We build remotely operated vehicles for subsea inspection and repair, and sell them and their spares through dealers.
For the next vehicle we need a ducted electric thruster, fixed in direction, that drives both ahead and astern.

1. Thrust: 100 kgf at the bollard ahead, and within 10% of that astern. Full thrust comes at 1,400 rpm, to keep noise down.
2. Supply: 600 V DC, at most 5.4 kW. Only this supply and a speed command, either ±5 V or CAN, come to the thruster, in one cable. The vehicle holds the fuse, precharge and stop contactor.
3. Depth: 2,500 m, in seawater from 2 to 30 °C.
4. Oil: the vehicle can supply compensating oil at 0.7 bar over the sea through a 6 mm hose. Other equipment shares that oil.
5. Leaks: water that gets in where the drive leaves the body must not reach windings, electronics or the vehicle's oil.
6. Size: no more than 380 mm long, 350 mm high and 330 mm wide.
7. Mass: no more than 15 kg in air, ready to dive.
8. Mounting: it hangs under a flat plate on the vehicle's frame, by four M8 bolts on 146 mm along the thrust line by 90 mm across.
9. Service: a dealer must be able to change the propeller and any wearing seal with hand tools, with the thruster still on the vehicle and its motor and electronics closed. Propellers get broken, so they must be cheap as spares.
10. Volume and cost: 300 a year, at a works cost of no more than €3,500 each.

**Design reasoning**

**What 100 kgf asks of the shaft**

The thrust is 981 N. A 246 mm propeller sweeps 0.0475 m², and an ideal duct with an outlet of that area needs 981^1.5 / (2√(1,028 × 0.0475)) = 2.2 kW. A motor of 31 N·m at 1,400 rpm gives 4.5 kW, so the real thruster may waste half. The width limit would admit a propeller of about 277 mm and save a tenth of the ideal power, but with a heavier ring on longer struts. I stay at 246 mm.

A 3:1 gear would cut the motor to 10 N·m at 4,200 rpm and its stack to a third. It would also add gears that wear and whine. The length limit has room for direct drive, so I buy a frameless motor 118 mm across with a 90 mm stack. Its gap works at 31 / (2π × 0.0365² × 0.09) = 41 kPa, which needs cooling by oil.

**Oil inside, not air**

At 2,500 m the sea presses with 252 bar. A dry barrel 131 mm across with 6.5 mm walls would see 25.2 × 65.5 / 6.5 = 254 MPa, beyond the yield of cast aluminium, and a flat electronics lid would fare far worse. Filled with oil at sea pressure, the walls carry less than 1 bar.

One oil room would be simplest, but a leaking shaft seal would then wet everything and foul the vehicle's oil. So there are two. Stator and electronics share the vehicle's oil. The rotor has its own, kept apart by a 0.8 mm laminate tube in the magnetic gap, sealed by an O-ring at each end. Laminate carries no eddy currents.

The rotor room breathes through a rolling diaphragm, piston and spring under the cone. On a mean diameter of 58 mm, 63 to 110 N gives 0.24 to 0.42 bar over the sea, and 18.5 mm of stroke moves 49 cm³. A relief valve opens at 0.6 bar.

**One casting for motor and drive**

Motor barrel, electronics box and mounting flange are one sand casting in A356. From solid, a block of over 15 kg would be cut down to 2.3 kg, which the cost aim does not allow at 300 a year. The casting parts on the shaft's upright plane, has 1.5° of draft, and is machined mainly at bores, seats and ports. Epoxy powder protects it, with an anode still to be chosen for its ear.

The drive board is 124 × 78 mm. Laid flat, it would need a box almost 90 mm wide in the propeller's inflow. On edge, it fits a column 44 mm wide, which swells to 88 mm only in its upper part, for switches and ports. Six power switches lie on a shelf in the box's side, which the sea cools. If each loses 25 W, its 2 mm alumina pad costs 0.002 / (25 × 0.016 × 0.021) × 25 = 6 K.

The lid lies against the vehicle, so its M5 screws are countersunk and the M8 bolts pass through lid and flange. Thrust acts 162.5 mm below that face, which adds 981 × 162.5 / 146 / 2 = 546 N to a bolt.

**Shaft, bearings and seals**

About 540 N of the thrust comes through the shaft. Two 7005 angular contact bearings at the propeller end take it, one for each direction. A 6202 in the end plate floats on a wave spring. At the 40 N·m peak the 20 mm propeller seat, less its keyway, sees 16 × 40,000 / (π × 16.5³) = 45 MPa, against 118 MPa at 316's yield in shear. Fatigue at the keyway is still to be worked out.

Two lip seals run on a ceramic sleeve. The space between them is greased and drilled through to the sea. The inner seal therefore holds back only the compensator's pressure at any depth, and the outer one keeps out silt.

**A cheap propeller that works both ways**

Three wide blades have like leading and trailing edges, so astern should come close to ahead. Machined metal blades would make dear spares. Moulded PBT with 30% glass is cheap and takes up little water. At peak torque a blade carries about 280 N, 54 mm out from the root: 15 N·m on some 450 mm³, or 33 MPa. That takes a root 9 mm thick, which would draw voids if moulded in one shot, so a skin is moulded over a core of the same plastic. Fatigue tests in seawater must show that blade and bond last. A steel insert takes key and nut, since 4,000 N on 85 mm² of the key's side is 47 MPa, at which plastic would creep.

**A ring on four struts**

The nozzle flares at both ends and is turned from HDPE. It weighs about 1.1 kg. The same section in aluminium would weigh 3.2 kg and push the thruster past 15 kg. HDPE shrinks in the cold and under pressure, so the tip gap starts at 1.2 mm.

Each strut carries 110 N of nozzle thrust. It is a turned steel post in a 20 mm deep socket, with a tube leaning out 30° from its knee. Counted as a plain cantilever, the 10 mm foot bends at 110 × 76 / 98 = 85 MPa. One M6 screw runs down each tube. A steel sleeve through the nozzle takes its squeeze, so the plastic cannot creep and let the joint go slack.

**Leads and hose**

An eight-pin connector and the hose fitting sit side by side on the box. Inside, supply and command leads go to the board's front. Phase and sensor leads come up from the stator through a window in the box's floor and never enter the rotor room. Supply, command and sensor plugs are of three types, so none fits another's header. Earth has its own screw in the casting.

**Building it, and reaching what wears**

The stator is bonded in, then the end plate goes on with the laminate tube. Its screws are spaced wider above than below, so the fill port can only end up on top. The struts go into their sockets. The shaft, built up with rotor and front bearings, slides in from the propeller end, steered by a bar screwed into its rear end so that the magnets cannot strike the tube. The bearing housing's four screws also lock the struts. Seals, compensator, drive, lid, propeller and nozzle follow. Both oil rooms are evacuated together before filling, to spare the thin tube.

In service, one nut frees the propeller, which leaves through the nozzle's outlet. Four screws free the seal carrier, and two of them jack it out. Four more free the cone, with the rolling diaphragm behind it. Only the rotor room then needs fresh oil. It must be filled without vacuum, which would put 1.7 bar on the tube.

**Check against the brief**

- Thrust and speed: to be tested. With blades 44 mm long along the shaft, a pitch of 333 mm at the tip, I estimate 1,290 N before tip, strut and pod losses, but at 32 N·m, which is 1 N·m over the motor's rating. So the blades are 42.5 mm long, a pitch of 322 mm. Torque falls at least in step with pitch, to 32 × 42.5 / 44 = 30.9 N·m or less. Thrust falls at most with its square, to 1,290 × (42.5 / 44)² = 1,204 N or more, which leaves 223 N for the losses. Torque is still the tightest point of the design: only 0.1 N·m is left for seal and bearing drag, which must be worked out and the pitch cut to suit.
- Astern within 10%: to be tested.
- Power: to be tested. Motor and drive together must reach 4.5 / 5.4 = 84%.
- Command: both inputs are provided, in one cable with the supply; to be tested.
- Depth and temperature: to be tested. The connector is rated for 300 bar against 252. The tip gap may close to about 0.5 mm, or 0.35 mm under load, so it is a weak spot; if the blades touch, the throat must be bored wider.
- Vehicle oil: a fitting takes the 6 mm hose; whether the thin tube stands 0.7 bar from outside is to be tested.
- Leaks: such water stays in the rotor room if the thin tube and its O-rings hold, but only one O-ring round the bearing housing parts the sea from the stator's oil; all these and the shaft seals are to be leak-tested.
- Size: met, at 342 mm long with the compensator full, 312 mm high and 299 mm wide, against 380, 350 and 330 mm.
- Mass: 13 kg is the aim. The pieces add up to 12.9 kg, and oil adds 0.7 kg. At 13.6 kg the limit of 15 kg is met on paper, before the anode; to be weighed.
- Mounting: met, 146 × 90 mm.
- Service: met for propeller and seals. The drive can be reached only after unbolting the thruster, the price of a lid that is also the mounting face.
- Cost: not costed; parts, tooling and labour must be summed against €3,500, and the spare propeller priced. The sand casting and the moulded propeller serve it.

design.py (build123d, millimetres) builds the pieces and their assembly, and ends with product, the parts list, where each made piece names the folder of its shop programs. Its other words: bodies: what moves as one, the first standing still; joins: how the copies of a body hold; joints: a tree, each at 0 in the pose drawn; holds_by: the pair that keeps a setting, or hand, or load; flexible: thin and springy; stops: copies that meet at the end of a range; springs: their two ends; cables: drawn only; order: each copy with the way it comes from, and how far; show: about six seconds of the product at work; stands: false if it is held, hung or bolted down; mounted: what a wall, door or bench holds; slings: cloth or cord fast to two bodies; part_of: the larger machine; carries: the load of its use; yearly: how many are made in a year; spec: the ratings, loads, sizes and flows of such a product; drives: what moves each axis; tools: tool points with their payload. Part 1 of 3:

FILE: design.py
import functools
import math

from build123d import *

# Ducted ROV thruster: 100 kgf at 1,400 rpm from 600 V DC. Stations (_X) run along the shaft from the
# housing's cone end toward the nozzle; heights (_Z) are taken from the shaft.

# Pod
POD_R, POD_STRAIGHT, POD_L = 65.5, 132, 173  # a barrel that ends in a ball of its own radius
POD_EDGE = 1.5  # its chamfer; the lugs lie back as far
BLEND, CAST_EDGE, DRAFT = 3, 2, 1.5  # inside blends, outside edges and draft of the casting
SLOPE = math.tan(math.radians(DRAFT))
MOUTH_D, MOUTH_L = 120, 12  # seat of the end plate
ROOM_D, ROOM_END, ROOM_BLEND = 113, 147, 8  # room for the front windings and leads
NECK_D = 76  # seat of the bearing housing
TOP_LUG_W, TOP_LUG_Z, TOP_BOLT_Y, TOP_BOLT_Z = 68, 72, 29, 66.5
LOW_LUG_W, LOW_LUG_Z, LOW_BOLT_Y, LOW_BOLT_Z = 40, -76, 14, -70.5
LUG_L, LUG_R, LUG_CROWN, LUG_BLEND = 15, 5, 1.2, 1.5
LUG_PAD_D = 8.5  # stands level with the rim round each screw
LUGS = [(TOP_LUG_W, TOP_LUG_Z), (LOW_LUG_W, LOW_LUG_Z)]
LUG_BOLTS = [(side * y, z) for y, z in ((TOP_BOLT_Y, TOP_BOLT_Z), (LOW_BOLT_Y, LOW_BOLT_Z)) for side in (-1, 1)]

# Electronics box
BOX_X, BOX_L, BOX_W, BOX_END_R, BOX_CORNER = 78.5, 141, 44, 80, 8
FLANGE_L, FLANGE_W, FLANGE_R, FLANGE_Z, FLANGE_T = 159, 106, 5, 157, 9
LID_T, FLANGE_BLEND = 5.5, 2
LID_PITCH, MOUNT_PITCH, MOUNT_HOLE = (146, 60), (146, 90), 8.5  # M5 lid screws; M8 bolts into the vehicle
MOUNT_SEAT_D, MOUNT_SEAT_DEPTH, MOUNT_SEAT_R = 15, 0.5, 5  # flats under the flange for M8 cap screws on DIN 433 washers
SEAL_L, SEAL_W, SEAL_END_R, SEAL_CORNER, SEAL_GROOVE_W, SEAL_GROOVE_DEPTH = 142, 86, 85, 14, 3.3, 1.9
BULGE_L, BULGE_Y, BULGE_Z, BULGE_R = 119, -44, 123.5, 9
PAD_X, PAD_L, PAD_Y, PAD_Z, PAD_R = 103, 76, 44, 104, 14
EAR_X, EAR_W, EAR_Z, EAR_T = -5, 22, 127, 6
EAR_HOLE, EAR_HOLE_X = 6.6, -6  # for an anode
WELL_L, WELL_W, WELL_CORNER, WELL_Z = 132, 34, 5, 68  # the board's well
SHELF_L, SHELF_Y, SHELF_Z, SHELF_R = 110, -39, 135, 4  # the power switches' shelf
BAY_X, BAY_L, BAY_Y, BAY_Z = 102, 66, 30, 110  # the pocket behind the ports
WINDOWS_X, WINDOW_L, WINDOW_W = (27, 131), 22, 24  # lead and oil ways to the stator
BOSS_D, BOSS_Y, BOSS_Z, REST_PITCH, EARTH_X = 12, 10, 74, 60, 67  # three on the well's floor, for the board's rests and the earth
EARTH_L, EARTH_T = 18, 0.8  # the earth lead's ring terminal
PORT_Z, PORT_FACE_D, PORT_FACE_Y = 123.5, 30, 42
CONNECTOR_X, CONNECTOR_THREAD, CONNECTOR_PITCH = 122, 16, 1.5  # M16 x 1.5
CONNECTOR_L = 14
HOSE_X, HOSE_THREAD, HOSE_PITCH = 85, 13.157, 1.337  # G1/4
VENT_X, VENT_Z, VENT_FACE_D, VENT_TAPPED = 103.5, 140, 12, (6.5, 8)  # bleed screw of the stator room
RISER_Y, RISER_GROOVE = 35.3, 1  # a drilling and a groove lead to it from just under the lid

# End plate and compensator
PLATE_D, PLATE_T, PLATE_SPIGOT_L = 127, 7, 10
CONE_D, CONE_RIM, CONE_L, CONE_TIP_D, CONE_TIP_R, CONE_HOLE = 122, 2, 47.5, 59, 5, 20
CONE_SCREW_R, POCKET_W, POCKET_FLOOR = 45, 15, 16
WATER_SLOTS, SLOT_W, SLOT_START = 4, 5, 18
SLOT_STEP_R, SLOT_STEP = 45, 2.5  # the slots' floors step up inside the wall
COUPLING_HOLE, COUPLING_THREAD = 15, 8
LAND_W, LAND_Z = 8, 12.5  # cuts back the knife edge where the coupling's hole runs out
CYLINDER_D, CYLINDER_L, RECESS_L = 62, 28, 10  # the piston's room in cone and plate
BLADDER_T, BLADDER_RIM_D, BLADDER_RIM_T, CONE_PILOT_L = 1, 74, 2.4, 2
SPRING_ROOM_D, SPRING_SEAT, GUIDE_D, GUIDE_END, GUIDE_HOLE, GUIDE_STOP = 46, 42, 27, 16, 12, 27.5  # from the cone's base
PISTON_D, PISTON_L, PISTON_WALL, PISTON_X, STEM_L = 54, 18, 3, -10, 36
SPRING_D, SPRING_WIRE, SPRING_COILS, SPRING_FREE = 44, 3, 4, 72  # 63 to 110 N: 0.24 to 0.42 bar over the sea, and 49 cm3 of stroke
# The rotor room is filled to 0.35 bar, where the piston stands as drawn: 18 cm3 are left for the 7 that warm oil takes. A relief valve opens at 0.6 bar.

# Nozzle and struts
LIP_X, LIP_Y, LIP_R = 167.5, 143.5, 6  # the inlet's round lip, as thick as the nozzle's wall
LAND_L = 19  # the straight flare that the struts bear on
INLET_ARCS, THROAT_L, OUTLET_ARC = [(18, 20), (160, 10)], 21.5, (104, 27)  # radius and angle; the throat is 248.5 across
WAIST_R, TAIL_R = 30, 4
STRUTS, STRUT_X, STRUT_D, STRUT_LEAN, KNEE_R = 4, 157, 12, 30, 98
POST_FOOT_D, POST_NECK_R, POST_TAPER_L = 10, 62.5, 6
POST_SEAT_R = 40.5  # the foot stands 20 deep on its socket's floor, and a screw of the bearing housing runs through it as through a cross dowel
SPIGOT_D, SPIGOT_L, SPIGOT_PRESS, TUBE_SINK = 9, 2.5, 0.03, 3  # the tube is counterbored for the post's spigot and for the sleeve
STRUT_SCREW, STRUT_SCREW_L = 6, 60
NICK_D, NICK_R, NICK_DEPTH = 5, 92.5, 2  # a drilling takes off the knife edge where the knee's hole runs out
SLEEVE_GRIP, SLEEVE_FLANGE_D, SLEEVE_FLANGE_T = 12.1, 13, 1.2  # the sleeve locates the nozzle on the tube and keeps the screw's squeeze off the plastic
DIAGONALS = [45 + 360 * k / STRUTS for k in range(STRUTS)]  # struts, cone screws and the screws of the pod's end

# Propeller: three wide-tipped blades with like edges for thrust both ways
PROP_D, BLADES, BLADE_X, BLADE_L, PROP_TURN = 246, 3, 225, 42.5, 5.5
BLADE_FLARE, BLADE_OFFSET = 22, 4.5  # the straight edges lean out by this angle from so far beside the blade's middle: a pitch of 322 at the tip, for no more than 31 N m at 1,400 rpm
BLADE_THICKNESS = [(20, 9), (32, 9), (46, 7.4), (64, 5.8), (82, 4.4), (102, 3.4), (126, 2.6)]
BLADE_EDGE, ROOT_R = 2, 2.5
HUB_X, HUB_D, HUB_L, HUB_DRAFT = 199, 59, 52, 0.5  # its radius falls by the draft from the mould's parting to each end
# Its roots are twice the shop's thickest wall, so here a skin is moulded over a core of the same plastic
CORE_D, CORE_HOLES, CORE_HOLE_D = 52, (40, 54), 4  # the skins join through the holes
CORE_BLADE = [(20, 4.4, 0.8), (32, 4.4, 0.8), (46, 3.4, 0.75), (62, 2.4, 0.65), (78, 1.8, 0.5)]  # radius, thickness, share of the blade's width
HUB_WALL, HUB_BOSS_D, HUB_RIBS, HUB_RIB_T, HUB_WEB_T = 2.5, 38, 9, 2.5, 3  # the core is hollowed from both ends
INSERT_FLATS, INSERT_END_D, INSERT_END_L = 30, 29.5, 6  # the moulded-in steel centre

# Motor, diaphragm, bearings and seals
STATOR_X, STATOR_D, STATOR_BORE, STACK_L, WINDING_L, STATOR_RIM, SLOTS, POLES = 26, 118, 76, 90, 12, 4, 12, 10
ROTOR_D, ROTOR_BORE, ROTOR_OVERHANG = 73, 56, 2
ROTOR_X, ROTOR_L = STATOR_X - ROTOR_OVERHANG, STACK_L + 2 * ROTOR_OVERHANG
WEB_X, WEB_L, DRUM_WALL, DRUM_COLLAR_D, DRUM_COLLAR_L = 48, 46, 3, 64, 3
OIL_WAYS, OIL_WAY_D, OIL_WAY_R = 6, 6, 21
DIAPHRAGM_D, DIAPHRAGM_WALL, DIAPHRAGM_SEAT_D, DIAPHRAGM_SEAT_L, DIAPHRAGM_PLAY = 75.8, 0.8, 74, 12, 0.2
DIAPHRAGM_LEAD, SEAL_LEAD, WEAR_LEAD, WEAR_BORE_LEAD = (0.6, 2.2), (1, 3), (1.4, 3.8), (0.8, 2.2)  # lead-ins of 15 to 20 degrees for rubber: across, along
DIAPHRAGM_STRETCH = 1  # its O-rings are so much smaller than their grooves, and so stay inside the lead-in's mouth
REAR_BEARING, FRONT_BEARING = (15, 35, 11), (25, 47, 12)  # 6202 and 7005, open to the oil: bore, outside, width
WAVE_H, REAR_SHOULDER_D, PLATE_WAY_R = 1.7, 28, 25
FILL_ANGLE, FILL_WAY_L = 20, 16  # the drilling from the compensator to the fill port
REAR_X = PLATE_SPIGOT_L + DIAPHRAGM_SEAT_L - REAR_BEARING[2]
FRONT_X, BEARING_PROUD = 137, 0.3  # the pair stands proud, so that the retainer grips it at any width
CARTRIDGE_X = FRONT_X + BEARING_PROUD
LOCK_X, LOCK_D, LOCK_L, LOCK_PITCH = FRONT_X + 2 * FRONT_BEARING[2], 38, 7, 1.5  # KM5 on M25 x 1.5
CARTRIDGE_D, CARTRIDGE_T, CARTRIDGE_SCREW_R, SHOULDER_D = 100, 4, 44.5, 41  # the bearing housing's flange
RETAINER_D, RETAINER_T, RETAINER_HOLES, CARRIER_SCREW_R, OIL_PASSAGE_D = 71, 5, 8, 31, 3
CARRIER_X = POD_L + CARTRIDGE_T
CARRIER_D, CARRIER_T, CARRIER_PILOT_D, CARRIER_PILOT_L, CARRIER_BOSS_D, CARRIER_BOSS_L = 72, 4, 48, 8, 47, 20
CARRIER_SEAT_L, CARRIER_NOTCH_W = 13, 13  # the seat also lets a 45 mm socket onto the bearing nut
CARRIER_WEB_D, CARRIER_WEB_Z, CARRIER_WEB_T, FLOOD_HOLE = 33, 6, 4, 2  # the web between the two seals, drilled through to the sea
SHAFT_SEAL_D, SHAFT_SEAL_OD, SHAFT_SEAL_W = 28, 40, 7
WEAR_X, TAIL_X = LOCK_X + LOCK_L + 1, HUB_X + HUB_L - 1
SHAFT_X, SHAFT_END, SHAFT_NECK_D, COLLAR_D, SEAT_D, TAIL_THREAD, TAIL_PITCH = REAR_X - 0.5, 274, 20, 31, 20, 12, 1.75
ROTOR_KEY, PROP_KEY = (8, 7, 40, 4, 3.3), (6, 6, 40, 3.5, 2.8)  # DIN 6885: width, height, length, depth in shaft and hub
GUIDE_THREAD = 8  # in the shaft's cone end, for the bar that steers the magnets through the diaphragm
SLIP, LOOSE = 0.02, 0.2  # play of the keyed seats and the posts' feet, and of acetal in water
CLIP_T, CLIP_SLOT, CLIP_GROOVE = 1.2, 1.3, 23.9  # DIN 471, 25 mm
FIT, WIDE_FIT, LEAD_IN, EDGE = 0.05, 0.15, 1, 0.5  # play of a pilot or glued seat, and of the end plate's; chamfers
BREAK, CAST_BREAK = 0.3, 0.8  # on the cut edges of flange, lugs, ear and lid that a hand meets, and where the flange's outline meets its cast underside
STATOR_SEAT_D = STATOR_D + FIT
CORD, GROOVE_W, GROOVE_DEPTH = 2.5, 3.3, 2  # static O-rings
THIN_CORD, THIN_GROOVE_W, THIN_GROOVE_DEPTH = 2, 2.7, 1.5
PLATE_RING_X, REAR_RING_X, FRONT_RING_X, NECK_RING_X, CARRIER_RING_X, WEAR_RING_X = 5.5, 16, 143, 159, 173, 175
CLEARANCE = {3: 3.2, 4: 4.5, 5: 5.5, 6: 6.4}
PITCH = {3: 0.5, 4: 0.7, 5: 0.8, 6: 1, 8: 1}  # M8 is the fine one
TAPPED = {3: (7, 8), 4: (9.5, 11), 5: (10, 11.5), 6: (9, 10.5), 8: (8.5, 13)}  # depth of thread and of tap drill
WASHER_D, WASHER_T = 10, 1
PROP_WASHER, PISTON_WASHER, SWITCH_WASHER, CONE_SPRING_WASHER = (13, 35, 5), (5.3, 15, 1), (3.2, 7, 0.5), (5.3, 10, 0.5)  # bore, outside, thickness
LOCK_WASHERS = {4: (4.1, 7, 1.2), 6: (6.1, 9.9, 1.6)}  # DIN 7980: bore, outside, thickness
BONDED = {6: (6.7, 11, 1, 8.25, 0.15), 8: (8.7, 14, 1, 10.6, 0.15), HOSE_THREAD: (13.74, 20.57, 2.03, 16.2, 0.3), 16: (16.7, 24, 1.5, 19.4, 0.2)}  # bore, outside, thickness, steel's bore, lip
HEADS = {("ISO4762", 3): (5.5, 3, 2.5), ("ISO4762", 4): (7, 4, 3), ("ISO4762", 5): (8.5, 5, 4), ("ISO4762", 6): (10, 6, 5),
         ("ISO7380", 5): (9.5, 2.75, 3), ("ISO7380", 6): (10.5, 3.3, 4), ("ISO10642", 5): (11.2, 3.1, 3)}  # diameter, height, key

# Drive board: it stands on edge, its parts toward the ports
BOARD_L, BOARD_H, BOARD_T, BOARD_Y, BOARD_Z = 124, 78, 1.6, -11, 115  # the parts on its back clear the cast wall by 3
SWITCHES, SWITCH_PITCH, SWITCH_Y = 6, 18, -30.5
SWITCH_W, SWITCH_L, SWITCH_T, SWITCH_HEAD, SWITCH_HOLE, LEG_PITCH, LEG_H, LEG_HOLE = 16, 21, 5, 6, 3.6, 5.45, 2.7, 1.5  # TO-247
LEG_T, LEG_SHOULDERS, LEG_SHOULDER_L = 0.6, (2.2, 3.2, 2.2), 4.3  # TO-247: the legs are so wide for so far from the body
PAD_W, PAD_LONG, PAD_T, BUSH_D, BUSH_T = 17.5, 23, 2, 7, 1  # alumina pad and the bush's flange: 4 mm of creepage from a collector to earth
SPACER_H, SPACER_SLOT = 5.4, (14, 2)  # a strip with a slot for each switch's legs passes a push on the phase blades to the switches' bodies
CAP_PITCH, CAP_Z = 34.5, 148.5
BULK_CAPS = [(82, 98), (39, 98)]
LINK_CAP, BULK_CAP = ((18, 9, 14), 15, 1.2), ((41.5, 24, 15), 37.5, 1.4)  # body, pitch, hole
PHASE_Z, TAB_PINS, TAB_HOLE, TAB_SIZE = 146, 5.08, 1.5, (6.3, 0.8, 10)  # 6.3 mm blades
BARREL_H, BARREL_L, RECEPTACLE_H, PLUG_GRIP = 16.5, 6, 13, 0.04  # the phase leads pass over the link capacitors
# Three plugs of three types, none of which enters another's header: pins, pitch, hole, header, plug
HALL_PLUG = (6, 2.5, 0.95, (17.4, 5.8, 7), (15.6, 4, 8))  # JST XH
COMMAND_PLUG = (4, 2, 0.75, (9.9, 4.5, 6), (8.3, 3.1, 7))  # JST PH
SUPPLY_PLUG, SUPPLY_HEAD = (2, 7.62, 1.4, (17.2, 8.6, 12), (15.2, 6, 20)), (15, 10)  # Phoenix GMSTB, and the width and height of its terminals
HALL_AT, COMMAND_AT, SUPPLY_AT = (63.5, 120.5, 0), (136.5, 117, 90), (99.5, 120, 90)  # x, z, turn
REST_W, REST_T, REST_FRONT, REST_SINK_D, REST_SINK, REST_SCREW_Z = 12, 11, 5.5, 7.5, 6, 80.5

AXIS_Z = LIP_Y + LIP_R
SWITCHES_X = [BOX_X + (k - (SWITCHES - 1) / 2) * SWITCH_PITCH for k in range(SWITCHES)]
CAPS_X = [BOX_X + (k - 1.5) * CAP_PITCH for k in range(4)]
RESTS, EARTH = [(BOX_X + side * REST_PITCH / 2, BOSS_Y) for side in (-1, 1)], (EARTH_X, BOSS_Y)
BOSSES = [*RESTS, EARTH]
PHASE_TABS = [(BOX_X + k * CAP_PITCH, PHASE_Z) for k in (1, 0, -1)]
LEAN = Vector(math.cos(math.radians(STRUT_LEAN)), math.sin(math.radians(STRUT_LEAN)))  # a strut's outer leg, as (radial, along)
NOZZLE_SEAT = (Vector(LIP_Y, LIP_X) - Vector(KNEE_R, STRUT_X)).dot(LEAN) + LIP_R  # from a strut's knee to the nozzle's outside
TUBE_L = NOZZLE_SEAT - SLEEVE_GRIP
NOZZLE_X = LIP_X - LIP_R
BLADDER_X = -PLATE_T + CONE_PILOT_L + BLADDER_RIM_T  # the face that the bladder's rim lies on
SPRING_L = PLATE_T + SPRING_SEAT + PISTON_X - PISTON_WALL
DIAPHRAGM_X = PLATE_SPIGOT_L + DIAPHRAGM_PLAY
DIAPHRAGM_L = FRONT_X + DIAPHRAGM_SEAT_L - DIAPHRAGM_PLAY - DIAPHRAGM_X
FILL_WAY = Plane((0, CYLINDER_D / 2 - 1, -0.7), z_dir=(0, *polar(1, FILL_ANGLE)))
KEYWAYS = [(ROTOR_KEY, FRONT_BEARING[0], WEB_X + WEB_L / 2), (PROP_KEY, SEAT_D, HUB_X + HUB_L / 2)]
PORTS = [(CONNECTOR_X, PORT_Z, PORT_FACE_D, CONNECTOR_THREAD), (HOSE_X, PORT_Z, PORT_FACE_D, HOSE_THREAD), (VENT_X, VENT_Z, VENT_FACE_D, 6)]
LEG_Z = SHELF_Z + PAD_T + LEG_H
SPACER_T = BOARD_Y - SWITCH_Y - SWITCH_L + SWITCH_HEAD
UNDER_FLANGE = FLANGE_Z - FLANGE_T
BASE = (Align.CENTER, Align.CENTER, Align.MIN)
HANG = (Align.CENTER, Align.CENTER, Align.MAX)


def polar(radius, degrees):
    return radius * math.cos(math.radians(degrees)), radius * math.sin(math.radians(degrees))


def stepped(*steps, start=0):
    """Half section of a stepped round along z: (diameter, from, to) for each step, counted from start."""
    with BuildSketch(Plane.XZ) as section:
        for d, a, b in steps:
            with Locations((0, a - start)):
                Rectangle(d / 2, b - a, align=Align.MIN)
    return section.sketch


def groove(d, depth, at, width):
    """Half section of a groove in a round of diameter d."""
    with BuildSketch(Plane.XZ) as section:
        with Locations((d / 2, at)):
            Rectangle(2 * depth, width)
    return section.sketch


def rims(builder, *circles, start=0):
    """The round edges about z that have these (diameter, height)."""
    rounds = builder.edges().filter_by(GeomType.CIRCLE)
    return [e for e in rounds for d, z in circles if abs(2 * e.radius - d) < 1e-3 and (e.arc_center - Vector(0, 0, z - start)).length < 1e-3]


@functools.cache
def tapped_hole(d, depths=None):
    """A blind metric hole down from z = 0: its thread, and the tap drill's 140 degree point."""
    (thread, drill), core = depths or TAPPED[d], (d - PITCH[d]) / 2
    with BuildPart() as hole:
        with BuildSketch(Plane.XZ):
            Polygon((0, 0), (0, -drill - core * math.tan(math.radians(20))), (core, -drill), (core, -thread), (d / 2, -thread), (d / 2, 0), align=None)
        revolve(axis=Axis.Z)
    return hole.part


def racetrack(length, width, end_r, corner, z=0, x=BOX_X):
    """A rectangle with bowed ends and round corners."""
    with BuildSketch(Plane.XY.offset(z).shift_origin((x, 0, z))) as outline:
        Rectangle(length, width)
        for side in (-1, 1):
            with Locations((side * (length / 2 - end_r), 0)):
                Circle(end_r, mode=Mode.INTERSECT)
        fillet([v for v in outline.vertices() if abs(v.Y) > 1], corner)
    return outline.sketch


def lug_outline(width, z):
    """The end plate's lug as the casting has it, crowned for draft."""
    rise = math.copysign(LUG_CROWN / 2, z)
    with BuildSketch(Plane.YZ) as lug:
        with BuildLine():
            crown = ThreePointArc((width / 2, z - rise), (0, z + rise), (-width / 2, z - rise))
            Polyline(crown @ 1, (-width / 2, 0), (width / 2, 0), crown @ 0)
        make_face()
        fillet([v for v in lug.vertices() if abs(v.Y) > 1], LUG_R)
    return lug.sketch


def side_swelling(x, length, z, radius, y, edge):
    """A drafted swelling on the box's side, from under the flange down to z and out to y."""
    with BuildPart() as swelling:
        for at, grow in ((math.copysign(BOX_W / 2 - BOX_CORNER / 2, y), SLOPE * (abs(y) - BOX_W / 2 + BOX_CORNER / 2)), (y, 0)):
            with BuildSketch(Plane.XZ.offset(-at)):
                with Locations((x, z + FLANGE_W / 2)):
                    RectangleRounded(length + 2 * grow, FLANGE_W + 2 * grow, radius + grow)
        loft()
        fillet(swelling.faces().sort_by(Axis.Y)[-1 if y > 0 else 0].edges(), edge)
        split(bisect_by=Plane.XY.offset(FLANGE_Z - 1), keep=Keep.BOTTOM)
    return swelling.part


def seams(builder, old, new):
    """The edges along which the faces of new meet those of old."""
    return [e for e in builder.edges() if all(max(body.distance_to(e @ t) for t in (0.2, 0.5, 0.8)) < 1e-3 for body in (old.shell(), new.shell()))]


def flange_blank(wider=0, higher=0):
    """Drafted below, but flat under the lid's nuts."""
    under, a, b = UNDER_FLANGE, LID_PITCH[1] / 2 - WASHER_D / 2, LID_PITCH[1] / 2 + WASHER_D / 2
    with BuildPart() as flange:
        with BuildSketch(Plane.XY.offset(FLANGE_Z + higher)):
            with Locations((BOX_X, 0)):
                RectangleRounded(FLANGE_L + wider, FLANGE_W + wider / 2, FLANGE_R)
        extrude(amount=-2 * FLANGE_T)
        with BuildSketch(Plane.YZ):
            half = [(a, under), (b, under), (FLANGE_W, under + SLOPE * (FLANGE_W - b)), (FLANGE_W, FLANGE_Z + FLANGE_T)]
            Polygon((0, under - SLOPE * a), *half, *[(-y, z) for y, z in reversed(half)], align=None)
        extrude(amount=2 * FLANGE_L, both=True, mode=Mode.INTERSECT)
    return flange.part


@functools.cache
def housing_outside():
    """The casting's outside, parted at y = 0."""
    with BuildPart() as pod:
        with BuildSketch():
            with BuildLine():
                end = (POD_L, math.sqrt(POD_R**2 - (POD_L - POD_STRAIGHT) ** 2))
                Polyline(end, (POD_L, 0), (0, 0), (0, POD_R), (POD_STRAIGHT, POD_R))
                RadiusArc((POD_STRAIGHT, POD_R), end, POD_R)
            make_face()
        revolve(axis=Axis.X)
    with BuildPart() as column:
        extrude(racetrack(BOX_L, BOX_W, BOX_END_R, BOX_CORNER, POD_R / 2), FLANGE_Z - 1 - POD_R / 2)
    with BuildPart() as ear:
        with BuildSketch(Plane.XY.offset(EAR_Z - 1)):
            with Locations((EAR_X + EAR_W / 2, 0)):
                SlotCenterToCenter(EAR_W, EAR_W)
        extrude(amount=EAR_T + 2)
        with BuildSketch(Plane.YZ):
            fall = SLOPE * EAR_W
            Polygon((0, EAR_Z), (EAR_W, EAR_Z + fall), (EAR_W, EAR_Z + EAR_T - fall), (0, EAR_Z + EAR_T), (-EAR_W, EAR_Z + EAR_T - fall), (-EAR_W, EAR_Z + fall), align=None)
        extrude(amount=2 * EAR_W, both=True, mode=Mode.INTERSECT)
    with BuildPart() as body:
        add(pod.part)
        for feature, blend in ((column.part, BLEND), (side_swelling(BOX_X, BULGE_L, BULGE_Z, BULGE_R, BULGE_Y, BLEND + 1), BLEND),
                               (side_swelling(PAD_X, PAD_L, PAD_Z, PAD_R, PAD_Y, CAST_EDGE), CAST_EDGE), (ear.part, CAST_EDGE)):
            old = body.part
            add(feature)
            fillet([e for e in seams(body, old, feature) if e.center().Z < FLANGE_Z - FLANGE_T / 4], blend)
        for width, z, bolt_y in ((TOP_LUG_W, TOP_LUG_Z, TOP_BOLT_Y), (LOW_LUG_W, LOW_LUG_Z, LOW_BOLT_Y)):
            with BuildPart(mode=Mode.PRIVATE) as lug:
                flat = bolt_y - WASHER_D / 2
                extrude(lug_outline(width, z), LUG_L + SLOPE * flat, dir=(1, 0, 0))
                fillet(lug.edges().group_by(Axis.X)[-1], CAST_EDGE)
                with BuildSketch():  # drafted behind, but flat under the nuts
                    Polygon((0, -width), (LUG_L, -width), (LUG_L, -flat), (LUG_L + SLOPE * flat, 0), (LUG_L, flat), (LUG_L, width), (0, width), align=None)
                extrude(amount=2 * POD_R, both=True, mode=Mode.INTERSECT)
            old = body.part
            add(lug.part)
            fillet([e for e in seams(body, old, lug.part) if e.center().X > EDGE], LUG_BLEND)
        old, flange = body.part, flange_blank()
        add(flange)
        fillet(seams(body, old, flange), FLANGE_BLEND)
    return body.part


def box_rooms(stock=0):
    """The board's well with its floor bosses, the switches' shelf and the bay behind the ports."""
    top = FLANGE_Z + 1 + 2 * stock
    with BuildPart() as rooms:
        extrude(racetrack(WELL_L, WELL_W, BOX_END_R, WELL_CORNER, WELL_Z), top - WELL_Z)
        fillet(rooms.edges().group_by(Axis.Z)[0], BLEND)
        with BuildSketch(Plane.XY.offset(SHELF_Z + stock)):
            with Locations((BOX_X, SHELF_Y / 2)):
                RectangleRounded(SHELF_L - 2 * stock, -SHELF_Y - 2 * stock, SHELF_R)
        extrude(amount=top - SHELF_Z - stock)
        with BuildPart() as bay:
            with BuildSketch(Plane.XY.offset(BAY_Z)):
                with Locations((BAY_X, BAY_Y / 2)):
                    RectangleRounded(BAY_L, BAY_Y, SHELF_R)
            extrude(amount=top - BAY_Z)
            fillet(bay.edges().group_by(Axis.Z)[0], BLEND)
        with Locations(*[(*at, WELL_Z) for at in BOSSES]):  # each is tied to the wall
            Cylinder(BOSS_D / 2, BOSS_Z + stock - WELL_Z, align=BASE, mode=Mode.SUBTRACT)
            Box(BOSS_D, BOSS_D, BOSS_Z - 1 - WELL_Z, align=(Align.CENTER, Align.MIN, Align.MIN), mode=Mode.SUBTRACT)
        with BuildSketch(Plane.XY.offset(WELL_Z + BLEND)):
            with Locations(*[(x, 0) for x in WINDOWS_X]):
                RectangleRounded(WINDOW_L, WINDOW_W, WELL_CORNER)
        extrude(amount=NECK_D / 2 - WELL_Z)
    return rooms.part


def motor_room(stock=0):
    """The bores for end plate, stator, front windings and bearing housing, along x."""
    with BuildPart() as room:
        revolve(stepped((MOUTH_D - 2 * stock, 0, MOUTH_L), (STATOR_SEAT_D - 2 * stock, 0, STATOR_X + STACK_L - stock), (ROOM_D, 0, ROOM_END), (NECK_D - 2 * stock, 0, POD_L)), Axis.Z)
        fillet(rims(room, (ROOM_D, ROOM_END)), ROOM_BLEND)
    return Plane.YZ * room.part


def strut_plane(degrees, radius):
    """On a strut's post at that radius, z outward and x toward the nozzle."""
    return Plane((STRUT_X, *polar(radius, degrees)), x_dir=(1, 0, 0), z_dir=(0, *polar(1, degrees)))


def flange_edges(builder, z):
    """The edges of the flange's outline at about this height."""
    with BuildSketch() as outline:
        RectangleRounded(FLANGE_L, FLANGE_W, FLANGE_R)
    level = builder.edges().filter_by_position(Axis.Z, z - 1, z + 1)
    return [e for e in level if all(outline.wire().distance_to((p.X - BOX_X, p.Y, 0)) < 1e-3 for p in e.positions((0, 0.5, 1)))]


def lug_edge(width, z):
    """The edge of a lug's relieved face, from one blend round to the other."""
    outline = lug_outline(width, z).wire().cut(Solid.make_sphere(POD_R + LUG_BLEND))
    return Wire(outline.edges()).translate((POD_EDGE, 0, 0))


def lug_break(width, z):
    edge = lug_edge(width, z)
    start = edge @ 0
    out = math.copysign(BREAK, start.Y)
    with BuildPart() as chip:
        with BuildSketch(Plane(start)):
            Polygon((-BREAK, -2 * out), (2 * BREAK, out), (-BREAK, out), align=None)
        sweep(path=edge)
    return chip.part


def hole_breaks(d, top, bottom):
    """The chamfers at both mouths of an upright hole; they run on past a drafted face."""
    with BuildPart() as breaks:
        with Locations((0, 0, top - BREAK), Location((0, 0, bottom + BREAK), (180, 0, 0))):
            Cone(d / 2, d / 2 + 2 * BREAK, 2 * BREAK, align=BASE)
    return breaks.part


@functools.cache
def make_housing():
    with BuildPart() as housing:
        add(housing_outside())
        add([motor_room(), box_rooms()], mode=Mode.SUBTRACT)
        with Locations(Plane.YZ):
            Cylinder(POD_R + LUG_L, POD_EDGE, align=BASE, mode=Mode.SUBTRACT)  # relieves the lugs
            Cone(POD_R - POD_EDGE, POD_R, POD_EDGE, align=BASE)  # the rim
            Cylinder(MOUTH_D / 2, POD_EDGE, align=BASE, mode=Mode.SUBTRACT)
            for d, x, lead in ((MOUTH_D, 0, LEAD_IN), (STATOR_SEAT_D, MOUTH_L, (MOUTH_D - STATOR_SEAT_D) / 2)):  # lead-ins for the O-rings and the stator
                with Locations((0, 0, x)):
                    Cone(d / 2 + lead, d / 2, lead, align=BASE, mode=Mode.SUBTRACT)
            with Locations((0, 0, POD_L)):
                Cone(NECK_D / 2, NECK_D / 2 + LEAD_IN, LEAD_IN, align=HANG, mode=Mode.SUBTRACT)
            with Locations(*LUG_BOLTS):
                Cylinder(LUG_PAD_D / 2, POD_EDGE, align=BASE)
                Cylinder(CLEARANCE[5] / 2, LUG_L + 1, align=BASE, mode=Mode.SUBTRACT)
            with Locations(*[(*polar(CARTRIDGE_SCREW_R, a), POD_L) for a in DIAGONALS]):
                Cylinder(CLEARANCE[5] / 2, POD_L - STRUT_X, align=HANG, mode=Mode.SUBTRACT)
        add([lug_break(*lug) for lug in LUGS], mode=Mode.SUBTRACT)
        with Locations(*[strut_plane(a, POST_SEAT_R) for a in DIAGONALS]):
            Cylinder(POST_FOOT_D / 2, POD_R - POST_SEAT_R, align=BASE, mode=Mode.SUBTRACT)
        for z, size in ((FLANGE_Z, BREAK), (UNDER_FLANGE, CAST_BREAK)):
            chamfer(flange_edges(housing, z), size)
        for end in (-1, 1):  # seats for the mounting bolts
            with BuildSketch(Plane.YZ.offset(BOX_X + end * (MOUNT_PITCH[0] - MOUNT_SEAT_D) / 2)):
                with Locations((0, UNDER_FLANGE + MOUNT_SEAT_DEPTH - MOUNT_SEAT_R)):
                    with GridLocations(MOUNT_PITCH[1] + MOUNT_SEAT_D, 0, 2, 1):
                        SlotCenterToCenter(2 * MOUNT_SEAT_D, 2 * MOUNT_SEAT_R)
            extrude(amount=end * MOUNT_SEAT_D, mode=Mode.SUBTRACT)
        with BuildPart(mode=Mode.SUBTRACT):  # the lid's seal groove
            for side, mode in ((1, Mode.ADD), (-1, Mode.SUBTRACT)):
                grow = side * SEAL_GROOVE_W / 2
                extrude(racetrack(SEAL_L + 2 * grow, SEAL_W + 2 * grow, SEAL_END_R + grow, SEAL_CORNER + grow, FLANGE_Z), -SEAL_GROOVE_DEPTH, mode=mode)
        with Locations((BOX_X, 0, FLANGE_Z)):
            for pitch, d in ((LID_PITCH, CLEARANCE[5]), (MOUNT_PITCH, MOUNT_HOLE)):
                with GridLocations(*pitch, 2, 2):
                    Cylinder(d / 2, FLANGE_T + 1, align=HANG, mode=Mode.SUBTRACT)
            with GridLocations(*MOUNT_PITCH, 2, 2):
                add(hole_breaks(MOUNT_HOLE, 0, MOUNT_SEAT_DEPTH - FLANGE_T), mode=Mode.SUBTRACT)
        with Locations((EAR_HOLE_X, 0, EAR_Z + EAR_T / 2)):
            Cylinder(EAR_HOLE / 2, EAR_T + 2, mode=Mode.SUBTRACT)
            add(hole_breaks(EAR_HOLE, EAR_T / 2, -EAR_T / 2), mode=Mode.SUBTRACT)
        with Locations(*[(x, SWITCH_Y, SHELF_Z) for x in SWITCHES_X]):
            add(tapped_hole(3), mode=Mode.SUBTRACT)
        with Locations(*[(*at, BOSS_Z) for at in BOSSES]):
            add(tapped_hole(4), mode=Mode.SUBTRACT)
        for x, z, face, thread in PORTS:
            with Locations(Plane((x, PORT_FACE_Y, z), z_dir=(0, 1, 0))):
                Cylinder(face / 2, PAD_Y - PORT_FACE_Y, align=BASE, mode=Mode.SUBTRACT)
                if x == VENT_X:
                    add(tapped_hole(thread, VENT_TAPPED), mode=Mode.SUBTRACT)
                else:
                    Cylinder(thread / 2, PORT_FACE_Y - BAY_Y + 1, align=HANG, mode=Mode.SUBTRACT)
        with Locations((VENT_X, RISER_Y, FLANGE_Z)):
            Cylinder(OIL_PASSAGE_D / 2, FLANGE_Z - VENT_Z, align=HANG, mode=Mode.SUBTRACT)
            Box(OIL_PASSAGE_D, RISER_Y - BAY_Y + 1, RISER_GROOVE, align=(Align.CENTER, Align.MAX, Align.MAX), mode=Mode.SUBTRACT)
    return housing.part


def make_lid():
    with BuildPart() as lid:
        with BuildSketch():
            RectangleRounded(FLANGE_L, FLANGE_W, FLANGE_R)
        extrude(amount=LID_T)
        chamfer(lid.edges().group_by(Axis.Z)[-1], EDGE)
        with Locations((0, 0, LID_T)):
            with GridLocations(*LID_PITCH, 2, 2):
                CounterSinkHole(CLEARANCE[5] / 2, HEADS["ISO10642", 5][0] / 2, counter_sink_angle=90)
            with GridLocations(*MOUNT_PITCH, 2, 2):
                Hole(MOUNT_HOLE / 2)
                add(hole_breaks(MOUNT_HOLE, 0, -LID_T), mode=Mode.SUBTRACT)
        chamfer(lid.faces().sort_by(Axis.Z)[0].outer_wire().edges(), BREAK)
    return lid.part


def plate_outline():
    with BuildSketch() as outline:
        Circle(PLATE_D / 2)
        for width, z in LUGS:
            with Locations((0, z / 2)):
                RectangleRounded(width, abs(z), LUG_R)
        fillet([v for v in outline.vertices() if abs(math.hypot(v.X, v.Y) - PLATE_D / 2) < 1e-3 and abs(v.Y) > 1], LUG_R)
    return outline.sketch


def make_end_plate():
    """z = 0 on the face that meets the housing; y is up."""
    seat, nose, spigot = PLATE_SPIGOT_L + DIAPHRAGM_SEAT_L, REAR_BEARING[1], MOUTH_D - WIDE_FIT
    with BuildPart() as plate:
        extrude(plate_outline(), -PLATE_T)
        chamfer(plate.edges().group_by(Axis.Z)[0], EDGE)
        revolve(stepped((spigot, 0, PLATE_SPIGOT_L), (DIAPHRAGM_SEAT_D, 0, seat)), Axis.Z)
        revolve(stepped((BLADDER_RIM_D, -PLATE_T, BLADDER_X), (CYLINDER_D, -PLATE_T, RECESS_L - PLATE_T), (REAR_SHOULDER_D, 0, seat), (nose, REAR_X - WAVE_H, seat)), Axis.Z, mode=Mode.SUBTRACT)
        chamfer(rims(plate, (spigot, PLATE_SPIGOT_L), (DIAPHRAGM_SEAT_D, seat), (nose, seat), (CYLINDER_D, BLADDER_X)), LEAD_IN)
        chamfer(rims(plate, (BLADDER_RIM_D, -PLATE_T)), EDGE)
        revolve(groove(MOUTH_D, GROOVE_DEPTH, PLATE_RING_X, GROOVE_W), Axis.Z, mode=Mode.SUBTRACT)
        revolve(groove(DIAPHRAGM_SEAT_D, THIN_GROOVE_DEPTH, REAR_RING_X, THIN_GROOVE_W), Axis.Z, mode=Mode.SUBTRACT)
        with Locations(*LUG_BOLTS):
            Hole(CLEARANCE[5] / 2)
        with PolarLocations(PLATE_WAY_R, 4, DIAGONALS[0]):  # oil ways from the rotor room to the compensator
            Hole(OIL_WAY_D / 2)
        with Locations(Location((0, 0, -PLATE_T), (0, 180, 0))):
            with PolarLocations(CONE_SCREW_R, 4, DIAGONALS[0]):
                add(tapped_hole(5), mode=Mode.SUBTRACT)
            with Locations((0, CONE_SCREW_R)):
                add(tapped_hole(COUPLING_THREAD), mode=Mode.SUBTRACT)
        with Locations(FILL_WAY):
            Cylinder(OIL_PASSAGE_D / 2, FILL_WAY_L, align=BASE, mode=Mode.SUBTRACT)
    return plate.part


def make_cone():
    """z = 0 on the base, which lies on the end plate; the tip is at +z and y is up."""
    pilot = BLADDER_RIM_D - LOOSE
    with BuildPart() as cone:
        with BuildSketch(Plane.XZ) as section:
            Polygon((0, 0), (CONE_D / 2, 0), (CONE_D / 2, CONE_RIM), (CONE_TIP_D / 2, CONE_L), (0, CONE_L), align=None)
            fillet(section.vertices().group_by(Axis.Y)[-1].sort_by(Axis.X)[-1], CONE_TIP_R)
        revolve(axis=Axis.Z)
        revolve(stepped((pilot, -CONE_PILOT_L, 0)), Axis.Z)
        revolve(stepped((CYLINDER_D, -CONE_PILOT_L, CYLINDER_L), (SPRING_ROOM_D, 0, SPRING_SEAT)), Axis.Z, mode=Mode.SUBTRACT)
        revolve(stepped((GUIDE_D, GUIDE_END, SPRING_SEAT)), Axis.Z)
        with Locations((0, 0, CONE_L)):
            CounterBoreHole(GUIDE_HOLE / 2, CONE_HOLE / 2, CONE_L - GUIDE_STOP)
        chamfer(rims(cone, (pilot, -CONE_PILOT_L), (CYLINDER_D, -CONE_PILOT_L), (GUIDE_HOLE, GUIDE_END)), EDGE)
        with BuildSketch(Plane.XY.offset(POCKET_FLOOR)):
            with PolarLocations(CONE_SCREW_R + POCKET_W, 4, DIAGONALS[0]):
                SlotCenterToCenter(2 * POCKET_W, POCKET_W)
        extrude(amount=CONE_L, mode=Mode.SUBTRACT)
        for start, floor in ((SLOT_START, POCKET_FLOOR + SLOT_STEP), (SLOT_STEP_R, POCKET_FLOOR)):
            with BuildSketch(Plane.XY.offset(floor)):
                with PolarLocations(start + CONE_D / 4, WATER_SLOTS):
                    SlotOverall(CONE_D / 2, SLOT_W)
            extrude(amount=CONE_L, mode=Mode.SUBTRACT)
        with PolarLocations(CONE_SCREW_R, 4, DIAGONALS[0]):
            Hole(CLEARANCE[5] / 2)
        with Locations((0, CONE_SCREW_R)):
            Hole(COUPLING_HOLE / 2)
        with Locations((0, CONE_SCREW_R + COUPLING_HOLE / 2, LAND_Z)):
            Box(LAND_W, COUPLING_HOLE / 2, CONE_L, align=BASE, mode=Mode.SUBTRACT)
    return cone.part


def make_piston():
    """z = 0 on the crown. A screw and washer on its stem keep it and the spring in the cone."""
    stem = GUIDE_HOLE - LOOSE
    with BuildPart() as piston:
        revolve(stepped((PISTON_D, 0, PISTON_L)), Axis.Z)
        revolve(stepped((PISTON_D - 2 * PISTON_WALL, PISTON_WALL, PISTON_L)), Axis.Z, mode=Mode.SUBTRACT)
        revolve(stepped((stem, 0, STEM_L)), Axis.Z)
        fillet(rims(piston, (PISTON_D, 0)), PISTON_WALL)
        chamfer(rims(piston, (stem, STEM_L)), EDGE)
        with Locations((0, 0, STEM_L)):
            add(tapped_hole(5), mode=Mode.SUBTRACT)
    return piston.part


def make_spring():
    with BuildPart() as spring:
        Cylinder(SPRING_D / 2, SPRING_L, align=BASE)
        Hole(SPRING_D / 2 - SPRING_WIRE)
    return spring.part


def make_bearing_housing():
    """z = 0 on its inner end; y is up."""
    neck, step, bore = NECK_D - FIT, FRONT_X + DIAPHRAGM_SEAT_L, FRONT_BEARING[1]
    with BuildPart() as cartridge:
        revolve(stepped((DIAPHRAGM_SEAT_D, CARTRIDGE_X, step), (neck, step, POD_L), (CARTRIDGE_D, POD_L, CARRIER_X), start=CARTRIDGE_X), Axis.Z)
        revolve(stepped((bore, CARTRIDGE_X, LOCK_X), (SHOULDER_D, CARTRIDGE_X, CARRIER_X), (CARRIER_PILOT_D, CARRIER_X - CARRIER_SEAT_L, CARRIER_X), start=CARTRIDGE_X), Axis.Z, mode=Mode.SUBTRACT)
        chamfer(rims(cartridge, (DIAPHRAGM_SEAT_D, CARTRIDGE_X), (CARTRIDGE_D, CARRIER_X), (CARRIER_PILOT_D, CARRIER_X), start=CARTRIDGE_X), LEAD_IN)
        chamfer(rims(cartridge, (bore, CARTRIDGE_X), (neck, step), start=CARTRIDGE_X), EDGE)
        revolve(groove(DIAPHRAGM_SEAT_D, THIN_GROOVE_DEPTH, FRONT_RING_X - CARTRIDGE_X, THIN_GROOVE_W), Axis.Z, mode=Mode.SUBTRACT)
        revolve(groove(NECK_D, GROOVE_DEPTH, NECK_RING_X - CARTRIDGE_X, GROOVE_W), Axis.Z, mode=Mode.SUBTRACT)
        with Locations((0, 0, CARRIER_X - CARTRIDGE_X)):
            with PolarLocations(CARTRIDGE_SCREW_R, 4, DIAGONALS[0]):
                Hole(CLEARANCE[5] / 2)
            with PolarLocations(CARRIER_SCREW_R, 4, DIAGONALS[0]):
                add(tapped_hole(4), mode=Mode.SUBTRACT)
            with Locations((0, CARRIER_SCREW_R)):  # bleeds and relieves the rotor room
                add(tapped_hole(6), mode=Mode.SUBTRACT)
                Hole(OIL_PASSAGE_D / 2)
        with Locations(Rot(180, 0, 0)):
            with PolarLocations(CARRIER_SCREW_R, 4, DIAGONALS[0]):
                add(tapped_hole(4), mode=Mode.SUBTRACT)
    return cartridge.part


def make_bearing_retainer():
    with BuildPart() as retainer:
        with BuildSketch():
            Circle(RETAINER_D / 2)
            Circle(SHOULDER_D / 2, mode=Mode.SUBTRACT)
            with PolarLocations(CARRIER_SCREW_R, RETAINER_HOLES):  # four for screws, four for oil and air
                Circle(CLEARANCE[4] / 2, mode=Mode.SUBTRACT)
        extrude(amount=RETAINER_T)
    return retainer.part


def make_seal_carrier():
    """z = 0 on the face that meets the bearing housing; y is up."""
    pilot = CARRIER_PILOT_D - FIT
    with BuildPart() as carrier:
        revolve(stepped((pilot, -CARRIER_PILOT_L, 0), (CARRIER_D, 0, CARRIER_T), (CARRIER_BOSS_D, 0, CARRIER_BOSS_L)), Axis.Z)
        revolve(stepped((SHAFT_SEAL_OD, -CARRIER_PILOT_L, CARRIER_WEB_Z), (CARRIER_WEB_D, 0, CARRIER_BOSS_L), (SHAFT_SEAL_OD, CARRIER_WEB_Z + CARRIER_WEB_T, CARRIER_BOSS_L)), Axis.Z, mode=Mode.SUBTRACT)
        chamfer(rims(carrier, (pilot, -CARRIER_PILOT_L), (CARRIER_BOSS_D, CARRIER_BOSS_L)), LEAD_IN)
        with Locations((0, 0, -CARRIER_PILOT_L), Location((0, 0, CARRIER_BOSS_L), (180, 0, 0))):
            Cone(SHAFT_SEAL_OD / 2 + SEAL_LEAD[0], SHAFT_SEAL_OD / 2, SEAL_LEAD[1], align=BASE, mode=Mode.SUBTRACT)
        with Locations(Location((0, 0, CARRIER_WEB_Z + CARRIER_WEB_T / 2), (90, 0, 0))):
            Cylinder(FLOOD_HOLE / 2, CARRIER_BOSS_D + 1, mode=Mode.SUBTRACT)
        chamfer(rims(carrier, (CARRIER_D, CARRIER_T)), EDGE)
        revolve(groove(CARRIER_PILOT_D, THIN_GROOVE_DEPTH, CARRIER_RING_X - CARRIER_X, THIN_GROOVE_W), Axis.Z, mode=Mode.SUBTRACT)
        with PolarLocations(CARRIER_SCREW_R, 4, DIAGONALS[0]):
            Hole(CLEARANCE[4] / 2)
        with PolarLocations(CARRIER_SCREW_R, 2):  # M4: two of its own screws jack it out
            Hole(4 / 2)
        with BuildSketch():  # clears the relief valve
            with Locations((0, CARRIER_SCREW_R + CARRIER_NOTCH_W / 2)):
                SlotCenterToCenter(CARRIER_NOTCH_W, CARRIER_NOTCH_W, rotation=90)
        extrude(amount=CARRIER_T, mode=Mode.SUBTRACT)
    return carrier.part


def make_diaphragm():
    bore = DIAPHRAGM_D / 2 - DIAPHRAGM_WALL
    with BuildPart() as diaphragm:
        Cylinder(DIAPHRAGM_D / 2, DIAPHRAGM_L, align=BASE)
        Hole(bore)
        with Locations(Location(), Location((0, 0, DIAPHRAGM_L), (180, 0, 0))):
            Cone(bore + DIAPHRAGM_LEAD[0], bore, DIAPHRAGM_LEAD[1], align=BASE, mode=Mode.SUBTRACT)
    return diaphragm.part


def make_shaft():
    """z = 0 on its cone end; the keyways face +x."""
    rear, journal, collar = REAR_X + REAR_BEARING[2], FRONT_BEARING[0], WEB_X + WEB_L
    clip, root = WEB_X - CLIP_SLOT, TAIL_THREAD - 1.4 * TAIL_PITCH
    with BuildPart() as shaft:
        revolve(stepped((REAR_BEARING[0], SHAFT_X, rear), (SHAFT_NECK_D, rear, clip - 4), (journal - SLIP, clip - 4, collar), (COLLAR_D, collar, FRONT_X), (journal, FRONT_X, WEAR_X),
                        (SEAT_D - SLIP, WEAR_X, TAIL_X), (TAIL_THREAD, TAIL_X, SHAFT_END), start=SHAFT_X), Axis.Z)
        chamfer(rims(shaft, (REAR_BEARING[0], SHAFT_X), (journal - SLIP, clip - 4), (SEAT_D - SLIP, TAIL_X), (TAIL_THREAD, SHAFT_END), start=SHAFT_X), LEAD_IN)
        chamfer(rims(shaft, (journal, WEAR_X), start=SHAFT_X), EDGE)
        with Locations(Rot(180, 0, 0)):
            add(tapped_hole(GUIDE_THREAD), mode=Mode.SUBTRACT)
        for d, depth, x, width in ((journal, (journal - CLIP_GROOVE) / 2, WEB_X - CLIP_SLOT / 2, CLIP_SLOT), (SEAT_D, THIN_GROOVE_DEPTH, WEAR_RING_X, THIN_GROOVE_W),
                                   (journal, 0.7 * LOCK_PITCH, LOCK_X - LOCK_PITCH, 2 * LOCK_PITCH), (TAIL_THREAD, (TAIL_THREAD - root) / 2, TAIL_X + TAIL_PITCH, 2 * TAIL_PITCH)):
            revolve(groove(d, depth, x - SHAFT_X, width), Axis.Z, mode=Mode.SUBTRACT)  # circlip, O-ring and two thread reliefs
        for (width, _, length, depth, _), d, x in KEYWAYS:
            with BuildSketch(Plane.YZ.offset(d / 2 - depth)):
                with Locations((0, x - SHAFT_X)):
                    SlotOverall(length, width, rotation=90)
            extrude(amount=d, mode=Mode.SUBTRACT)
    return shaft.part


def make_rotor_drum():
    """Carries the magnet ring; z = 0 on its cone end, the keyway faces +x."""
    seat, hollow, bore, end = ROTOR_BORE - FIT, ROTOR_BORE - 2 * DRUM_WALL, FRONT_BEARING[0], ROTOR_X + ROTOR_L
    with BuildPart() as drum:
        revolve(stepped((seat, ROTOR_X, end), (DRUM_COLLAR_D, end, end + DRUM_COLLAR_L), start=ROTOR_X), Axis.Z)
        revolve(stepped((hollow, ROTOR_X, WEB_X), (bore, WEB_X, WEB_X + WEB_L), (hollow, WEB_X + WEB_L, end + DRUM_COLLAR_L), start=ROTOR_X), Axis.Z, mode=Mode.SUBTRACT)
        chamfer(rims(drum, (seat, ROTOR_X), (bore, WEB_X), (bore, WEB_X + WEB_L), start=ROTOR_X), EDGE)
        with PolarLocations(OIL_WAY_R, OIL_WAYS, 180 / OIL_WAYS):
            Hole(OIL_WAY_D / 2)
        with BuildSketch():
            Rectangle(bore / 2 + ROTOR_KEY[4], ROTOR_KEY[0], align=(Align.MIN, Align.CENTER))
        extrude(amount=ROTOR_L, mode=Mode.SUBTRACT)
    return drum.part


def blade_span(radius):
    return math.atan2(BLADE_OFFSET + radius * math.tan(math.radians(BLADE_FLARE)), radius)


def blade_section(radius, thickness, share=1):
    """A lens round the pitch helix, on the plane that crosses the blade at that radius."""
    span = blade_span(radius)
    depth = thickness * math.hypot(1, BLADE_L / (2 * span * radius))
    along = [k / 4 for k in range(-4, 5)]
    faces = [[(radius * math.tan(span * share * u), BLADE_X - HUB_X + BLADE_L * share * u / 2 + side * (depth - (depth - BLADE_EDGE) * abs(u) ** 3) / 2) for u in along] for side in (1, -1)]
    with BuildSketch(Plane.YZ.offset(radius)) as section:
        with BuildLine():
            for points in faces:
                Spline(*points)
            for end in (0, -1):
                Line(faces[0][end], faces[1][end])
        make_face()
    return section.sketch


def parting_point(radius, turn, u):
    """On the blade that is turned so far, at u from -1 (its edge toward the pod) to 1."""
    return Vector(*polar(radius, turn + u * math.degrees(blade_span(radius))), BLADE_X - HUB_X + BLADE_L * u / 2)

def hub_outside(d):
    """Drafted both ways from a parting that climbs along each blade's root and falls to the next."""
    r, span = d / 2, math.degrees(blade_span(d / 2))
    runs = [(k * 360 / BLADES + a, k * 360 / BLADES + b, way) for k in range(BLADES) for a, b, way in ((-span, span, 1), (span, 360 / BLADES - span, -1))]
    along = [k / 8 for k in range(9)]

    def ring(radius, height):
        return Wire([Edge.make_spline([(*polar(radius, a + (b - a) * t), height(way * (2 * t - 1))) for t in along], parameters=along) for a, b, way in runs])

    return Solid.make_loft([ring(r - HUB_DRAFT, lambda u: 0), ring(r, lambda u: parting_point(r, 0, u).Z), ring(r - HUB_DRAFT, lambda u: HUB_L)], ruled=True)


def hub_pockets():
    """The ring of pockets in the hub's pod end, between its wall and its boss."""
    depth, wall = (HUB_L - HUB_WEB_T) / 2, CORE_D / 2 - HUB_DRAFT - HUB_WALL
    with BuildPart() as pocket:
        for z, draft in ((0, 0), (depth, HUB_DRAFT)):
            with BuildSketch(Plane.XY.offset(z)) as section:
                Polygon((0, 0), polar(HUB_D, -180 / HUB_RIBS), polar(HUB_D, 180 / HUB_RIBS), align=None)
                Circle(wall - draft, mode=Mode.INTERSECT)
                Circle(HUB_BOSS_D / 2 + draft, mode=Mode.SUBTRACT)
                with PolarLocations(HUB_D / 3, 2, -180 / HUB_RIBS, 360 / HUB_RIBS, endpoint=True):
                    Rectangle(HUB_D / 3, HUB_RIB_T + 2 * draft, mode=Mode.SUBTRACT)
                fillet(section.vertices(), HUB_RIB_T / 2)
        loft(ruled=True)
    with BuildPart() as pockets:
        with PolarLocations(0, HUB_RIBS):
            add(pocket.part)
    return pockets.part


def insert_outside():
    with BuildPart() as insert:
        with BuildSketch(Plane.XY.offset(INSERT_END_L)):
            RegularPolygon(INSERT_FLATS / 2, 6, major_radius=False)
        extrude(amount=HUB_L - 2 * INSERT_END_L)
        Cylinder(INSERT_END_D / 2, HUB_L, align=BASE)
    return insert.part


@functools.cache
def core_outside():
    with BuildPart() as stub:
        loft([blade_section(*row) for row in CORE_BLADE])
        with Locations(*[(r, 0) for r in CORE_HOLES]):
            Cylinder(CORE_HOLE_D / 2, HUB_L, align=BASE, mode=Mode.SUBTRACT)
    with BuildPart() as core:
        add(hub_outside(CORE_D))
        with PolarLocations(0, BLADES):
            add(stub.part)
    return core.part


@functools.cache
def make_propeller_core():
    """The first shot, round the insert; it lies as the propeller does."""
    with BuildPart() as core:
        add(core_outside())
        with Locations(Location(), Location((0, 0, HUB_L), (180, 0, 0))):
            add(hub_pockets(), mode=Mode.SUBTRACT)
        add(insert_outside(), mode=Mode.SUBTRACT)
    return core.part


@functools.cache
def propeller_outside():
    with BuildPart() as blade:
        loft([blade_section(*row) for row in BLADE_THICKNESS])
        Cylinder(PROP_D / 2, 4 * HUB_L, rotation=(0, 0, 180), mode=Mode.INTERSECT)
    with BuildPart() as propeller:
        root = HUB_D / 2 - 2 * HUB_DRAFT
        Cylinder(root, HUB_L, align=BASE, rotation=(0, 0, 180 / BLADES))
        with PolarLocations(0, BLADES):
            add(blade.part)
        roots = [e for e in propeller.edges().filter_by(GeomType.BSPLINE) if e.length > BLADE_L and all(abs(math.hypot(p.X, p.Y) - root) < 0.01 for p in e.positions((0, 0.5, 1)))]
        fillet(roots, ROOT_R)
        add(hub_outside(HUB_D))
    return propeller.part


@functools.cache
def make_propeller():
    """z = 0 on the hub's face toward the pod; the first blade lies along +x."""
    with BuildPart() as propeller:
        add(propeller_outside())
        add(core_outside(), mode=Mode.SUBTRACT)
    return propeller.part


def make_propeller_insert():
    """Takes the key and the nut's squeeze, steel on steel; its keyway lies along +x."""
    with BuildPart() as insert:
        add(insert_outside())
        Hole(SEAT_D / 2)
        chamfer(rims(insert, (SEAT_D, 0), (SEAT_D, HUB_L)), EDGE)
        with BuildSketch():
            Rectangle(SEAT_D / 2 + PROP_KEY[4], PROP_KEY[0], align=(Align.MIN, Align.CENTER))
        extrude(amount=HUB_L, mode=Mode.SUBTRACT)
    return insert.part


def nozzle_section():
    """Radius across and length up, from the inlet's lip: both ends flare, for thrust both ways."""
    lip, down = Vector(LIP_Y, LIP_R), Vector(-LEAN.Y, LEAN.X)
    with BuildSketch(Plane.XZ) as section:
        with BuildLine():
            inside, outside = [Line(lip + LEAN * side, lip + LEAN * side + down * LAND_L) for side in (-LIP_R, LIP_R)]
            ThreePointArc(inside @ 0, lip - down * LIP_R, outside @ 0)
            for radius, angle in INLET_ARCS:
                inside = JernArc(inside @ 1, inside % 1, radius, -angle)
            throat = PolarLine(inside @ 1, THROAT_L, 90)
            outlet = JernArc(throat @ 1, throat % 1, OUTLET_ARC[0], -OUTLET_ARC[1])
            waist = JernArc(outside @ 1, outside % 1, WAIST_R, -STRUT_LEAN) @ 1
            tail = outlet @ 1 + (outlet % 1).rotate(Axis.Z, -90) * TAIL_R
            back_r = ((tail - waist).length ** 2 - TAIL_R**2) / (2 * (tail.X - waist.X + TAIL_R))
            back = TangentArc(waist, tail + (waist + Vector(back_r, 0) - tail).normalized() * TAIL_R, tangent=(0, 1))
            TangentArc(outlet @ 1, back @ 1, tangent=outlet % 1)
        make_face()
    return section.sketch


def make_nozzle():
    """z = 0 on the inlet's lip. Polyethylene takes up no water; the tip gap leaves it room to shrink in the cold and at depth."""
    with BuildPart() as nozzle:
        revolve(nozzle_section(), Axis.Z)
        with PolarLocations(KNEE_R, STRUTS, DIAGONALS[0]):
            with Locations(Location((0, 0, STRUT_X - NOZZLE_X), (0, 90 - STRUT_LEAN, 0))):
                Cylinder(SPIGOT_D / 2, TUBE_L + 3 * LIP_R, align=BASE, mode=Mode.SUBTRACT)
    return nozzle.part


def make_strut_post():
    """z = 0 under its foot; the top leans toward +x, and the knee's tapped hole runs out through its side."""
    knee = Plane((0, 0, KNEE_R - POST_SEAT_R), z_dir=(LEAN.Y, 0, LEAN.X))
    foot, neck, top = (POST_FOOT_D - SLIP) / 2, POST_NECK_R - POST_SEAT_R, KNEE_R - POST_SEAT_R + STRUT_D / 2
    with BuildPart() as post:
        with BuildSketch(Plane.XZ):
            Polygon((0, 0), (foot - EDGE, 0), (foot, EDGE), (foot, neck), (STRUT_D / 2, neck + POST_TAPER_L), (STRUT_D / 2, top), (0, top), align=None)
        revolve(axis=Axis.Z)
        split(bisect_by=knee, keep=Keep.BOTTOM)
        with Locations(knee):
            Cylinder((SPIGOT_D + SPIGOT_PRESS) / 2, SPIGOT_L, align=BASE)
            Cylinder(STRUT_SCREW / 2, 4 * STRUT_D, mode=Mode.SUBTRACT)
        with Locations(Location((0, 0, CARTRIDGE_SCREW_R - POST_SEAT_R), (0, 90, 0))):
            Cylinder(5 / 2, STRUT_D, mode=Mode.SUBTRACT)
        with Locations(Location((-STRUT_D / 2, 0, NICK_R - POST_SEAT_R), (0, 90, 0))):
            Cylinder(NICK_D / 2, 2 * NICK_DEPTH, mode=Mode.SUBTRACT)
    return post.part


def make_strut_tube():
    """Its two ends are alike."""
    with BuildPart() as tube:
        Cylinder(STRUT_D / 2, TUBE_L, align=BASE)
        with Locations(Rot(180, 0, 0), (0, 0, TUBE_L)):
            CounterBoreHole(CLEARANCE[STRUT_SCREW] / 2, SPIGOT_D / 2, TUBE_SINK)
        chamfer(rims(tube, (SPIGOT_D, 0), (SPIGOT_D, TUBE_L)), EDGE / 2)
    return tube.part


def make_strut_sleeve():
    """z = 0 under its flange; its end stands on the floor of the tube's counterbore."""
    body, end = SPIGOT_D - FIT, -SLEEVE_GRIP - TUBE_SINK
    with BuildPart() as sleeve:
        revolve(stepped((body, end, 0), (SLEEVE_FLANGE_D, 0, SLEEVE_FLANGE_T)), Axis.Z)
        Hole(CLEARANCE[STRUT_SCREW] / 2)
        chamfer(rims(sleeve, (body, end)), EDGE / 2)
    return sleeve.part


def on_board(x, z, turn=0):
    """A place in the box, as seen on the board's front."""
    return Location((BOX_X - x, z - BOARD_Z), turn)


def make_drive_board():
    rows = [([(x, LEG_Z) for x in SWITCHES_X], 3, LEG_PITCH, LEG_HOLE), ([(x, CAP_Z) for x in CAPS_X], 2, *LINK_CAP[1:]), (BULK_CAPS, 2, *BULK_CAP[1:]), (PHASE_TABS, 2, TAB_PINS, TAB_HOLE),
            ([HALL_AT], *HALL_PLUG[:3]), ([COMMAND_AT], *COMMAND_PLUG[:3]), ([SUPPLY_AT], *SUPPLY_PLUG[:3]), ([(x, REST_SCREW_Z) for x, _ in RESTS], 1, 0, CLEARANCE[3])]
    with BuildPart() as board:
        with BuildSketch():
            Rectangle(BOARD_L, BOARD_H)
            for places, pins, pitch, hole in rows:
                with Locations(*[on_board(*place) for place in places]):
                    with GridLocations(pitch, 0, pins, 1):
                        Circle(hole / 2, mode=Mode.SUBTRACT)
        extrude(amount=BOARD_T)
    return board.part
